We build controlled rectifiers, soft starters and heater controllers for 400 V, 50 Hz mains. We need a stud-mount power thyristor that a fitter can replace with ordinary tools. It screws into our air-cooled sinks, which stand on insulators and serve as the anode connection. Cabinets are damp and dusty, with years between visits. Fast fuses clear faults. Each device is loaded into a round nest on our mounting stations, and its power cable is bolted on afterwards.

| Need | Target or limit |
|---|---|
| Repetitive peak voltage, both directions | at least 1200 V |
| Mean current, half-sine, case at 85 °C | 70 A |
| Fault current | 1 kA for 10 ms |
| Junction temperature at that duty | at most 125 °C |
| Trigger current | at most 200 mA |
| Sink hole | M12 tapped, countersunk to 13 mm; or plain 13 mm with nut |
| Stud length below seat | 17 to 19 mm |
| Tightening, greased thread | 10 N·m |
| Spanner flats | 26.72 to 27 mm |
| Nest | 30 mm round |
| Height above seat | at most 45 mm |
| Mass | at most 85 g, to spare the sink insulators |
| Cable terminal | hole 5.3 to 5.6 mm for an M5 bolt; 40 N pull in any direction |
| Trigger terminal | hole 1.5 to 1.75 mm for a soldered wire; 10 N upward pull |
| Either terminal to case | at least 6 mm over the surface, 5.5 mm through air |
| Sealing | gas-tight for 20 years |
| Volume | 50,000 a year |
| Factory cost | at most €6 |

**Design reasoning**

**What the duty asks**

A half-sine of 70 A mean is 70 × π/2 = 110 A rms, and that figure sizes the conductors. I buy the chip: silicon, 16.5 mm across and 0.4 mm thick, with its gate near the edge, rated 1400 V, 80 A mean and 120 W loss. That leaves margin on voltage and current, and I use its full 120 W for the thermal sums. The case may stand at 85 °C and the junction at 125 °C, so I have 40 K to spend.

The mechanical loads are the 10 N·m on the stud, 40 N at the cable terminal and 10 N at the gate. None of them should pass through the silicon. The case must therefore carry the terminals, with something soft between them and the chip.

**Keeping copper away from silicon**

The stud is anode, mounting and heat outlet, so copper is the natural base. Copper expands 17 ppm/K and silicon about 3. Over 100 K the rim of a chip soldered straight to copper would move 14 ppm × 100 × 8.25 mm = 12 µm against it, across a solder layer of 50 µm. Molybdenum at 5 ppm/K cuts that to under 2 µm. I put an 18 mm disc, 1.4 mm thick, below the chip and a 14.5 mm disc, 1.1 mm thick, above it. The large movement does not vanish. It goes to the joint between molybdenum and copper, where solder yields and no silicon can crack.

The alternative is a dry stack pressed together by disc springs. It tolerates load cycling better, but it needs springs, an insulated clamp and a case that holds the spring force for life. At €6 I choose solder: six lead-indium-silver preforms melted in one furnace pass.

The heat path is short. The disc gives about 0.05 K/W, the 5.2 mm of copper under it another 0.05, and silicon and solder about 0.03. Call it 0.15 K/W: 120 W × 0.15 = 18 K.

**A stud that survives its own brazing**

The cap will be steel, and a steel flange does not projection weld well to copper, which carries the heat away. So I braze a steel ring on the base first, at about 1000 °C. That heat leaves pure copper soft, with a yield near 50 MPa. With a greased thread, 10 N·m pulls 10/(0.15 × 0.012) = 5.6 kN, or 75 MPa in the 9.7 mm neck. Pure copper would stretch. Chromium-zirconium copper can be quenched from the braze and aged to 200 MPa or more. Even with the whole torque twisting the neck, the combined stress is about 123 MPa.

The neck is 3 mm long and lies under the 10.1 mm core of a tapped sink, so the seat can close. Its 0.5 mm root radius sits in the countersink. The hexagon is 26.85 mm across flats, with corners rounded to 29.8 mm for the nest. It is 5 mm thick; 8 mm would add about 17 g and break the mass limit. A collar 21.6 mm across and 2 mm high surrounds the chip pocket and locates ring and cap.

At 50,000 a year the base is cold extruded and headed, trimmed and thread rolled. Neck, seat and pocket are turned after ageing, when distortion is over.

**The lid**

Moulded resin lets moisture through over 20 years. Metallised ceramic seals, but needs coating and brazing, and the price aim rules against it. I fuse soda-lime glass into a drawn steel shell. Steel shrinks more than glass, so it squeezes the seal. The annealed 1 mm wall yields at about 180 MPa, giving 180 × 1/10.9 = 17 MPa of pressure. The terminal tubes are nickel-iron of 10 ppm/K, close to the glass at 9.

The shell is 23.8 mm across and 15.9 mm high, with a 26.4 mm flange that stays inside the spanner flats. Its mouth is bored out to 22.4 mm. The cathode tube, 4.2 mm across, stands 2 mm to one side of the axis, and the gate tube, 1.7 mm, stands 3.5 mm to the other. That leaves 7.1 and 6.85 mm of glass to the steel.

**Bringing 110 A out**

A braided tail would spare the glass from cable pulls, but it adds crimps and pieces. I use one solid copper lead of 3.6 mm, headed to a 6 mm foot inside and flattened into the bolting lug outside. Its 10.2 mm² runs at 10.8 A/mm², and the lug's root, 7.7 mm², at 14. That is high for a conductor, but lead and strap together lose only about 1 W. A 6 mm lead would need a tube of about 6.6 mm. On the same axis that leaves 5.9 mm of creepage, under the limit, and only 1.35 mm of glass to the gate tube.

An 8.8 mm lug cannot pass a 3.7 mm bore, so the lug is formed after the cap is on. Under the foot, a soft copper strap 12 by 1 mm is folded into an S, which gives as case and stack expand differently.

The gate needs only 200 mA, so a 0.7 mm nickel wire does. Two 45° bends carry it 2.6 mm sideways from pad to tube and make it flexible. Its tube doubles as the filling port. Pinched to 0.9 mm and welded through, it becomes the last seal, and a small steel tag on it takes the trigger wire.

Silicone covers the rims of chip and discs. From the upper disc to the base there is 4.2 mm over its surface, in dry nitrogen.

**Making and closing it**

Ring, discs, strap and tag are blanked; the shell is deep drawn. The glass is a pressed preform, fused to shell and tubes on a jig.

1. Braze the ring to the base; quench, age, machine and nickel plate.
2. Stack discs, chip, strap and leads with preforms, and solder.
3. Pour and cure the silicone.
4. Lower the finished cap over the pointed leads and weld its flange.
5. Flatten and punch the lug, then solder the lead into its tube at 250 °C, below the stack's 300 °C.
6. Bake, fill with nitrogen, and pinch and weld the gate tube.
7. Weld on the tag, plate and test.

**Check against the brief**

- Voltage, current, fault current and trigger current: the chip is bought for 1400 V and 80 A, and the device is meant for 1.2 kA; all four to be tested on finished devices.
- Junction: about 103 °C estimated; to be tested.
- Stud: met, M12 and 18 mm long, with a neck for the tapped hole. In a plain hole, a full 10.8 mm nut leaves room for a plate of at most 4.8 mm, without a washer; whether the plain-holed sinks are that thin is still to be asked. Tightening: met by calculation, 123 MPa against 200.
- Flats and nest: met, 26.85 and 29.8 mm.
- Height: met, 40.8 mm. Mass: met, 73 g.
- Terminal holes: met, 5.4 and 1.6 mm.
- Replacement with ordinary tools: met, with a 27 mm spanner, a second one for the stud's nut in a plain hole, a driver and spanner for the M5 screw, and a soldering iron.
- Cable pull: not yet shown to be met. A 40 N side pull gives 189 MPa in the cathode tube at the glass, about 130 MPa at the lug's 1.2 mm thick root, and about 61 MPa in the lead just above the tube, where the copper starts soft and is only partly hardened by flattening. The glass edge sees roughly 27 MPa, more than its 17 MPa squeeze, so each sample needs a leak test after the pull. Soft copper yields near 50 MPa, so neither lead nor glass is shown to hold: before release the lead must be made thicker and the seal deeper, and the sums redone. They must also take in the M5 nut's tightening torque, part of which reaches the lug.
- Gate pull: about 60 MPa in the round tube, bending and tension together, against the roughly 250 MPa at which annealed nickel-iron yields; the tag's spot weld is to be tested.
- Distances to the case: met, 6.85 mm over glass and about 6.4 mm through air from the tag.
- Sealing for 20 years: to be tested.
- Cost: not costed; chip, parts and assembly have to be priced against the €6 before release. Solder, glass, the one-piece lead and pressed parts serve it.

One more point stays open: the solder under the lower disc will tire with load cycles. The buyer has yet to say how many it must last, and a cycling test must then prove them. I accept two trade-offs. The gate stands in line with the M5 bolt, 6.3 mm under its axis, so the screw's head goes on that side, held by a driver, and the nut on the free side. And the case is live and cannot be opened for repair.

design.py (build123d, millimetres) builds the pieces and their assembly, and ends with product, the parts list, where each made piece names the folder of its shop programs. Its other words: bodies: what moves as one, the first standing still; joins: how the copies of a body hold; order: each copy with the way it comes from, and how far; stands: false if it is held, hung or bolted down; mounted: what a wall, door or bench holds; set: formed after fitting; part_of: the larger machine; in_place: wound, tied or threaded where it sits; yearly: how many are made in a year; spec: the ratings, loads, sizes and flows of such a product; tools: tool points with their payload; fills: oil, gas, sand, potting or vacuum in a vessel, not drawn.

FILE: design.py
"""Stud-mount power thyristor, 80 A, 1400 V: a soldered chip in a welded metal and glass case."""
from math import radians, tan

from build123d import *


# Base: anode stud ISO 261 M12-8h, hexagon for an ISO 272 spanner of 27
STUD_D, STUD_PITCH, STUD_L, TIP_D, TIP_L = 12, 1.75, 18, 8, 2.4
NECK_D, NECK_L, NECK_R = 9.7, 3, 0.5  # relief under the 10.1 core of a tapped sink
HEX_AF, HEX_D, HEX_H, HEX_CHAMFER = 26.85, 29.8, 5, 0.5  # once plated, 27 -0.28 across flats and 30 at most over corners
SEAT_D = 26.6  # bears on the heat sink
COLLAR_D, COLLAR_H = 21.6, 2  # centres the weld ring and the cap
POCKET_D, POCKET_H, POCKET_R = 19, 1.8, 0.4  # its floor carries the chip stack

# Case: a compression seal, in which the steel wall shrinks onto the glass
RING_D, RING_T = 26, 0.8
RING_BORE = COLLAR_D + 0.2
RIDGE_D, RIDGE_H, RIDGE_CREST = 25.4, 0.3, 0.2  # weld projection
GROOVE_D, GROOVE_W, GROOVE_H = 24.4, 1, 0.2  # coining it drives the metal up into the ridge
CAP_D, CAP_H, CAP_T, FLANGE_D, FLANGE_R = 23.8, 15.9, 1, 26.4, 0.5
FLANGE_EDGE_R = 0.2
RIM_R, RIM_H, MOUTH_D = 2, 1.1, 22.4  # the rim keeps the start of the drawn corner; its mouth is bored to a cone
CAP_BORE = CAP_D - 2 * CAP_T
DRAW_DEPTH = CAP_H - RIM_H + RIM_R
GLASS_CROWN = 0.4
GLASS_T = 6
TUBE_BELOW = GLASS_T + 0.2

# Chip stack
ANODE_DISC_D, ANODE_DISC_T = 18, 1.4
CHIP_D, CHIP_T, CHIP_BEVEL = 16.5, 0.4, 0.5
CATHODE_DISC_D, CATHODE_DISC_T = 14.5, 1.1
GATE_PAD_X, NOTCH_W = 6.1, 3.2
COATING_D = 20.8

# Cathode terminal; heights count from the rim of the cap
CATHODE_X, CATHODE_D, CATHODE_H, CATHODE_TUBE_H = -2, 4.2, 18.8, 7.1
LUG_W, LUG_TIP_W, LUG_T, LUG_L, LUG_BELLY, LUG_RAMP = 8.8, 7.6, 1.2, 11.4, 5.5, 1.7  # the flat seats an ISO 7089 M5 washer
LUG_HOLE, LUG_HOLE_DOWN = 5.4, 4.7  # once plated, 5.3 +0.3: no less than the ISO 273 fine clearance for M5
CATHODE_WALL, LEAD_D = 0.25, 3.6  # leave a solder gap of 0.05
LEAD_FOOT_D, LEAD_FOOT_H = 6, 0.6
STRAP_W, STRAP_T, STRAP_R, STRAP_CORNER = 12, 1, 0.8, 2.5
STRAP_TOE, STRAP_LOWER_FOLD = 4, -3  # along X
STRAP_UPPER_FOLD, STRAP_END = CATHODE_X + LEAD_FOOT_D / 2, CATHODE_X - LEAD_FOOT_D / 2
STRAP_RISE = STRAP_T + 2 * STRAP_R

# Gate terminal
GATE_X, GATE_D, GATE_H = 3.5, 1.7, 7.8
PINCH_W, PINCH_TIP_W, PINCH_T, PINCH_L, PINCH_RAMP = 2.1, 2, 0.9, 3.8, 0.8
TAG_L, TAG_H, TAG_T, TAG_R, TAG_HOLE, TAG_HOLE_IN = 4.6, 2.8, 0.4, 0.2, 1.6, 1.4  # once plated, the hole is 1.5 +0.25
GATE_WALL, GATE_FUNNEL = 0.35, 0.25
GATE_BORE = GATE_D - 2 * GATE_WALL
WIRE_D, WIRE_FOOT_D, WIRE_FOOT_H = 0.7, 1.4, 0.4
WIRE_RISE, WIRE_ANGLE, WIRE_R = 4.2, 45, 1.5  # relief bends
WIRE_SHIFT = GATE_PAD_X - GATE_X

# Levels over the tip of the stud
Z_RING = STUD_L + HEX_H
Z_CAP = Z_RING + RING_T + RIDGE_H
Z_TOP = Z_CAP + CAP_H
Z_COLLAR = Z_RING + COLLAR_H
Z_POCKET = Z_COLLAR - POCKET_H
Z_CHIP = Z_POCKET + ANODE_DISC_T
Z_CHIP_TOP = Z_CHIP + CHIP_T
Z_STRAP = Z_CHIP_TOP + CATHODE_DISC_T
Z_LEAD = Z_STRAP + 2 * STRAP_RISE + STRAP_T
Z_EYE = Z_TOP + CATHODE_H - LUG_HOLE_DOWN

# Flattened ends: length, widest place under the tip, width, width at the tip, thickness, run-in
LUG = (LUG_L, LUG_BELLY, LUG_W, LUG_TIP_W, LUG_T, LUG_RAMP)
PINCH = (PINCH_L, TAG_H / 2, PINCH_W, PINCH_TIP_W, PINCH_T, PINCH_RAMP)
ON_FLOOR = (Align.CENTER, Align.CENTER, Align.MIN)
UP = [0, 0, 1]


def flattened(d, bottom, top, end, skin=0):
    """A round stem whose end is squeezed flat across X; with a skin, what lies inside it."""
    length, belly, width, tip, thick, ramp = end
    neck = top - length
    with BuildPart() as stem:
        with BuildSketch(Plane.XZ):
            with BuildLine():
                shoulder = TangentArc((width / 2 - skin, top - belly), (d / 2, neck), tangent=(0, -1))
                side = TangentArc(shoulder @ 0, (tip / 2 - skin, top), tangent=(0, 1))
                Polyline(side @ 1, (0, top), (0, bottom), (d / 2, bottom), shoulder @ 1)
            make_face()
        revolve(axis=Axis.Z)
        with BuildSketch(Plane.XZ):
            with BuildLine():
                run_in = TangentArc((thick / 2 - skin, neck + ramp), (d / 2 + 0.1, neck - skin), tangent=(0, -1))
                Polyline(run_in @ 1, (width, neck - skin), (width, top), (thick / 2 - skin, top), run_in @ 0)
            make_face()
            mirror(about=Plane.YZ)
        extrude(amount=width, both=True, mode=Mode.SUBTRACT)
    return stem.part


def round_tube(d, wall, length):
    """A tube as it is fused into the glass."""
    with BuildPart() as tube:
        with BuildSketch(Plane.XY.offset(-TUBE_BELOW)):
            Circle(d / 2)
            Circle(d / 2 - wall, mode=Mode.SUBTRACT)
        extrude(amount=length)
    return tube.part


def gate_wire(top):
    """An upright wire on a headed foot; two opposite relief bends shift it under its tube."""
    knee = WIRE_RISE + WIRE_R * tan(radians(WIRE_ANGLE / 2))
    with BuildPart() as wire:
        with BuildLine(Plane.XZ):
            FilletPolyline((0, 0), (0, knee), (-WIRE_SHIFT, knee + WIRE_SHIFT / tan(radians(WIRE_ANGLE))),
                           (-WIRE_SHIFT, top), radius=WIRE_R)
        with BuildSketch():
            Circle(WIRE_D / 2)
        sweep()
        Cylinder(WIRE_FOOT_D / 2, WIRE_FOOT_H, align=ON_FLOOR)
    return wire.part


def make_base():
    with BuildPart() as base:
        with BuildSketch(Plane.XZ) as half:
            Polygon((0, 0), (TIP_D / 2, 0), (STUD_D / 2, TIP_L),
                    (STUD_D / 2, STUD_L - NECK_L), (NECK_D / 2, STUD_L - NECK_L), (NECK_D / 2, STUD_L),
                    (SEAT_D / 2, STUD_L), (HEX_D / 2, STUD_L + HEX_CHAMFER), (HEX_D / 2, Z_RING),
                    (COLLAR_D / 2, Z_RING), (COLLAR_D / 2, Z_COLLAR), (POCKET_D / 2, Z_COLLAR),
                    (POCKET_D / 2, Z_POCKET), (0, Z_POCKET), align=None)
            fillet(half.vertices().sort_by_distance((POCKET_D / 2, Z_POCKET))[0], POCKET_R)
            fillet(half.vertices().sort_by_distance((NECK_D / 2, STUD_L))[0], NECK_R)
        revolve(axis=Axis.Z)
        with BuildSketch():
            RegularPolygon(HEX_AF / 2, 6, major_radius=False)
        extrude(amount=Z_COLLAR, mode=Mode.INTERSECT)
    return base.part


def make_weld_ring():
    # The ridge is drawn at its full height; the weld forges it down by 0.2
    ridge, crest = RIDGE_D / 2, RING_T + RIDGE_H
    with BuildPart() as ring:
        with BuildSketch(Plane.XZ):
            Polygon((RING_BORE / 2, 0), (RING_D / 2, 0), (RING_D / 2, RING_T),
                    (ridge + RIDGE_CREST / 2, crest), (ridge - RIDGE_CREST / 2, crest),
                    (GROOVE_D / 2, RING_T - GROOVE_H), (GROOVE_D / 2 - GROOVE_W, RING_T), (RING_BORE / 2, RING_T), align=None)
        revolve(axis=Axis.Z)
    return ring.part


def make_anode_disc():
    # Shields the silicon from the expansion of the copper
    with BuildPart() as disc:
        Cylinder(ANODE_DISC_D / 2, ANODE_DISC_T, align=ON_FLOOR)
    return disc.part


def make_chip():
    # PNPN, anode below, cathode and edge gate on top, bevelled rim
    with BuildPart() as chip:
        Cone(CHIP_D / 2, CHIP_D / 2 - CHIP_BEVEL, CHIP_T, align=ON_FLOOR)
    return chip.part


def make_cathode_disc():
    # The notch clears the gate pad
    with BuildPart() as disc:
        with BuildSketch():
            Circle(CATHODE_DISC_D / 2)
            SlotCenterPoint((CATHODE_DISC_D / 2, 0), (GATE_PAD_X, 0), NOTCH_W, mode=Mode.SUBTRACT)
        extrude(amount=CATHODE_DISC_T)
    return disc.part


def make_edge_coating():
    # Buries the rims of the chip and of both discs, and fills the gate notch
    with BuildPart() as coating:
        Cylinder(COATING_D / 2, Z_STRAP - Z_POCKET, align=ON_FLOOR)
        with Locations((0, 0, -Z_POCKET)):
            add([make_base(), Pos(Z=Z_POCKET) * make_anode_disc(), Pos(Z=Z_CHIP) * make_chip(),
                 Pos(Z=Z_CHIP_TOP) * make_cathode_disc(), Pos(GATE_PAD_X, 0, Z_CHIP_TOP) * make_gate_lead()], mode=Mode.SUBTRACT)
    return coating.part


def make_cathode_strap():
    # A soft S between disc and lead, which takes up the movement between cap and chip
    low, middle, high = (STRAP_T / 2 + n * STRAP_RISE for n in range(3))
    with BuildPart() as strap:
        with BuildSketch(Plane.XZ):
            with BuildLine():
                Line((STRAP_TOE, low), (STRAP_LOWER_FOLD, low))
                TangentArc((STRAP_LOWER_FOLD, low), (STRAP_LOWER_FOLD, middle), tangent=(-1, 0))
                Line((STRAP_LOWER_FOLD, middle), (STRAP_UPPER_FOLD, middle))
                TangentArc((STRAP_UPPER_FOLD, middle), (STRAP_UPPER_FOLD, high), tangent=(1, 0))
                Line((STRAP_UPPER_FOLD, high), (STRAP_END, high))
            trace(line_width=STRAP_T)
        extrude(amount=STRAP_W / 2, both=True)
        fillet(strap.edges().filter_by(Axis.Z), STRAP_CORNER)
    return strap.part


def make_cathode_lead():
    # Solid copper from its headed foot to the bolting faces; the end is flattened and punched once the cap is on
    with BuildPart() as lead:
        add(flattened(LEAD_D, 0, Z_TOP + CATHODE_H - Z_LEAD, LUG))
        Cylinder(LEAD_FOOT_D / 2, LEAD_FOOT_H, align=ON_FLOOR)
        with Locations(Location((0, 0, Z_EYE - Z_LEAD), (0, 90, 0))):
            Hole(LUG_HOLE / 2)
    return lead.part


def make_gate_lead():
    # Runs from the gate pad into the pinch of its tube
    top = Z_TOP + GATE_H - Z_CHIP_TOP
    round_top = top - PINCH_L - PINCH_RAMP
    with BuildPart() as lead:
        add(gate_wire(round_top))
        add(Pos(X=-WIRE_SHIFT) * Rot(Z=90) * flattened(WIRE_D, round_top, top, PINCH, GATE_WALL))
    return lead.part


def make_cap_shell():
    outer, inner = CAP_D / 2, CAP_BORE / 2
    with BuildPart() as shell:
        with BuildSketch(Plane.XZ) as half:
            with BuildLine():
                inside = FilletPolyline((FLANGE_D / 2, 0), (inner, 0), (inner, DRAW_DEPTH), (0, DRAW_DEPTH),
                                        radius=[FLANGE_R + CAP_T, RIM_R])
                outside = FilletPolyline((FLANGE_D / 2, CAP_T), (outer, CAP_T), (outer, DRAW_DEPTH + CAP_T),
                                         (0, DRAW_DEPTH + CAP_T), radius=[FLANGE_R, RIM_R + CAP_T])
                Line(inside @ 0, outside @ 0)
                Line(inside @ 1, outside @ 1)
            make_face()
            fillet(half.vertices().sort_by_distance((FLANGE_D / 2, CAP_T))[0], FLANGE_EDGE_R)
        revolve(axis=Axis.Z)
        split(bisect_by=Plane.XY.offset(CAP_H), keep=Keep.BOTTOM)
        with Locations((0, 0, CAP_H - RIM_H)):
            Cone(inner, MOUTH_D / 2, RIM_H, align=ON_FLOOR, mode=Mode.SUBTRACT)
    return shell.part


def make_insulator(play=0):
    # As fused, it closes the whole top of the cap; with play it is the preform
    bore, underside = CAP_BORE / 2 - play, -GLASS_T - play
    with BuildPart() as glass:
        with BuildSketch(Plane.YZ):
            with BuildLine():
                crown = TangentArc((0, GLASS_CROWN), (MOUTH_D / 2 - play, 0), tangent=(1, 0))
                Polyline(crown @ 1, (bore, -RIM_H), (bore, underside), (0, underside), crown @ 0)
            make_face()
        revolve(axis=Axis.Z)
        with Locations((CATHODE_X, 0)):
            Hole(CATHODE_D / 2 + play)
        with Locations((GATE_X, 0)):
            Hole(GATE_D / 2 + play)
    return glass.part


def make_cathode_tube():
    # Stays round; the solder on the lead wets the top 4 of its bore, as far as the plating reaches, clear of the glass
    return round_tube(CATHODE_D, CATHODE_WALL, TUBE_BELOW + CATHODE_TUBE_H)


def make_gate_tube():
    # Fused in round; the case is filled through it, then it is pinched and welded shut on the lead
    with BuildPart() as tube:
        add(flattened(GATE_D, -TUBE_BELOW, GATE_H, PINCH))
        add(flattened(GATE_BORE, -TUBE_BELOW, GATE_H, PINCH, GATE_WALL), mode=Mode.SUBTRACT)
        chamfer(tube.edges().group_by(Axis.Z)[0].sort_by(SortBy.LENGTH)[0], GATE_FUNNEL)
    return tube.part


def make_gate_tag():
    with BuildPart() as tag:
        with BuildSketch():
            RectangleRounded(TAG_L, TAG_H, TAG_R, align=(Align.MIN, Align.CENTER))
            with Locations((TAG_L - TAG_HOLE_IN, 0)):
                Circle(TAG_HOLE / 2, mode=Mode.SUBTRACT)
        extrude(amount=TAG_T)
    return tag.part


if __name__ == "__main__":
    assembly = Compound(children=[
        Location((0, 0, 0), (0, 0, 90)) * make_base(),  # Base-1
        Location((0, 0, Z_RING)) * make_weld_ring(),  # Weld ring-1
        Location((0, 0, Z_POCKET)) * make_anode_disc(),  # Anode disc-1
        Location((0, 0, Z_CHIP)) * make_chip(),  # Chip-1
        Location((0, 0, Z_CHIP_TOP)) * make_cathode_disc(),  # Cathode disc-1
        Location((0, 0, Z_POCKET)) * make_edge_coating(),  # Edge coating-1
        Location((0, 0, Z_STRAP)) * make_cathode_strap(),  # Cathode strap-1
        Location((CATHODE_X, 0, Z_LEAD)) * make_cathode_lead(),  # Cathode lead-1
        Location((GATE_PAD_X, 0, Z_CHIP_TOP)) * make_gate_lead(),  # Gate lead-1
        Location((0, 0, Z_CAP)) * make_cap_shell(),  # Cap shell-1
        Location((0, 0, Z_TOP)) * make_insulator(),  # Insulator-1
        Location((CATHODE_X, 0, Z_TOP)) * make_cathode_tube(),  # Cathode tube-1
        Location((GATE_X, 0, Z_TOP), (0, 0, 90)) * make_gate_tube(),  # Gate tube-1
        Location((GATE_X - PINCH_TIP_W / 2, PINCH_T / 2, Z_TOP + GATE_H - TAG_H / 2), (-90, 0, 0)) * make_gate_tag(),  # Gate tag-1
    ])

product = {
    "name": "Stud-mount power thyristor",
    "yearly": 50000,
    "pieces": {
        "Base": {"folder": "base", "material": "copper CuCr1Zr", "finish": "nickel",
                 "threads": [{"male": True, "d": STUD_D, "pitch": STUD_PITCH, "from": [0, 0, TIP_L], "to": [0, 0, STUD_L - NECK_L]}]},
        "Weld ring": {"folder": "weld_ring", "material": "steel DC01", "finish": "nickel"},
        "Anode disc": {"folder": "anode_disc", "material": "molybdenum", "finish": "nickel"},
        "Chip": {"bought": "thyristor chip 16.5 x 0.4, edge gate, 1400 V 80 A, 120 W loss", "material": "crystal silicon", "finish": "dark grey", "grams": 0.2},
        "Cathode disc": {"folder": "cathode_disc", "material": "molybdenum", "finish": "nickel"},
        "Edge coating": {"folder": "edge_coating", "material": "silicone", "finish": "green rubber"},
        "Cathode strap": {"folder": "cathode_strap", "material": "copper OFHC", "finish": "copper"},
        "Cathode lead": {"folder": "cathode_lead", "material": "copper OFHC", "finish": "nickel", "set": True},
        "Gate lead": {"folder": "gate_lead", "material": "nickel alloy 200", "finish": "nickel", "set": True},
        "Cap shell": {"folder": "cap_shell", "material": "steel DC01", "finish": "nickel"},
        # Dark glass of 9 ppm/K and tubes of 51 % nickel-iron, 10 ppm/K, inside steel of 13 ppm/K
        "Insulator": {"folder": "insulator", "material": "soda-lime glass", "finish": "#4c5158 gloss"},
        "Cathode tube": {"folder": "cathode_tube", "material": "nickel-iron strip", "finish": "nickel"},
        "Gate tube": {"folder": "gate_tube", "material": "nickel-iron strip", "finish": "nickel", "set": True},
        "Gate tag": {"folder": "gate_tag", "material": "steel DC01", "finish": "nickel"},
    },
    "bodies": {"case": ["Base-1"]},
    "joins": [
        ["Weld ring-1", "Base-1", "braze"],  # copper-tin filler, at the solution heat of the base
        # Six lead-indium-silver preforms of 0.05, melted in one jigged furnace pass; their thickness is left out
        ["Anode disc-1", "Base-1", "solder"],
        ["Chip-1", "Anode disc-1", "solder"],
        ["Cathode disc-1", "Chip-1", "solder"],
        ["Cathode strap-1", "Cathode disc-1", "solder"],
        ["Cathode lead-1", "Cathode strap-1", "solder"],
        ["Gate lead-1", "Chip-1", "solder"],
        ["Edge coating-1", "Chip-1", "glue"],  # the liquid silicone bonds to chip, discs and base as it cures
        # Glass-to-metal seals: the preform melts at 980 C and fuses to the oxide on shell and tubes
        ["Insulator-1", "Cap shell-1", "weld"],
        ["Cathode tube-1", "Insulator-1", "weld"],
        ["Gate tube-1", "Insulator-1", "weld"],
        ["Cap shell-1", "Weld ring-1", "weld"],  # projection weld on the ridge
        ["Cathode tube-1", "Cathode lead-1", "solder"],  # a split tin-silver ring, melted without flux at 250 C, well under the stack's 300 C
        ["Gate tube-1", "Gate lead-1", "weld"],  # resistance weld across the whole pinch
        ["Gate tag-1", "Gate tube-1", "weld"],  # resistance spot weld
    ],
    "order": [
        {"put": ["Base-1"]},
        {"put": ["Weld ring-1"], "from": UP, "travel": 10},
        {"put": ["Anode disc-1"], "from": UP, "travel": 10},
        {"put": ["Chip-1"], "from": UP, "travel": 10},
        {"put": ["Cathode disc-1"], "from": UP, "travel": 10},
        {"put": ["Cathode strap-1"], "from": UP, "travel": 10},
        {"put": ["Cathode lead-1", "Gate lead-1"], "from": UP, "travel": 10},
        {"put": ["Edge coating-1"], "in_place": "poured"},
        {"group": "cap", "steps": [
            {"put": ["Cap shell-1"]},
            {"put": ["Insulator-1"], "from": UP, "travel": 10},
            {"put": ["Cathode tube-1", "Gate tube-1"], "from": UP, "travel": 10},
        ]},
        # The cap is welded, the lug formed and its tube soldered; last, the case is filled and the gate tube shut
        {"put": ["@cap"], "from": UP, "travel": 40},
        {"put": ["Gate tag-1"], "from": [0, 1, 0], "travel": 20},
    ],
    "fills": [{"in": "Cap shell-1", "of": "nitrogen gas", "litres": 0.0025}],
    "stands": False,
    "mounted": ["Base-1"],
    "part_of": "power converter",
    "spec": {
        "size": [HEX_AF, HEX_D, Z_TOP + CATHODE_H], "grams": 73,
        "torque_nm": 10,  # on the hexagon
        "mates": [["Base-1", "M12"], ["Base-1", "stud M12"], ["Cathode lead-1", "lug M5"]],
        "swap": {"pull": UP, "grip": "Base-1", "live": False, "tools": True},  # unscrewed by its hexagon
        "volts": 1400, "amps": 80, "hz": 50, "ka": 1.2, "watts_lost": 120, "cooling": "heat sink in air",  # peak volts, mean amps
        "loads": [{"on": "Cathode lead-1", "newtons": 40, "way": UP, "at": [CATHODE_X, 0, Z_EYE + LUG_HOLE / 2]},
                  {"on": "Cathode lead-1", "newtons": 40, "way": [-1, 0, 0], "at": [CATHODE_X + LUG_T / 2, LUG_HOLE / 2, Z_EYE]},
                  {"on": "Gate tag-1", "newtons": 10, "way": UP}],
    },
}
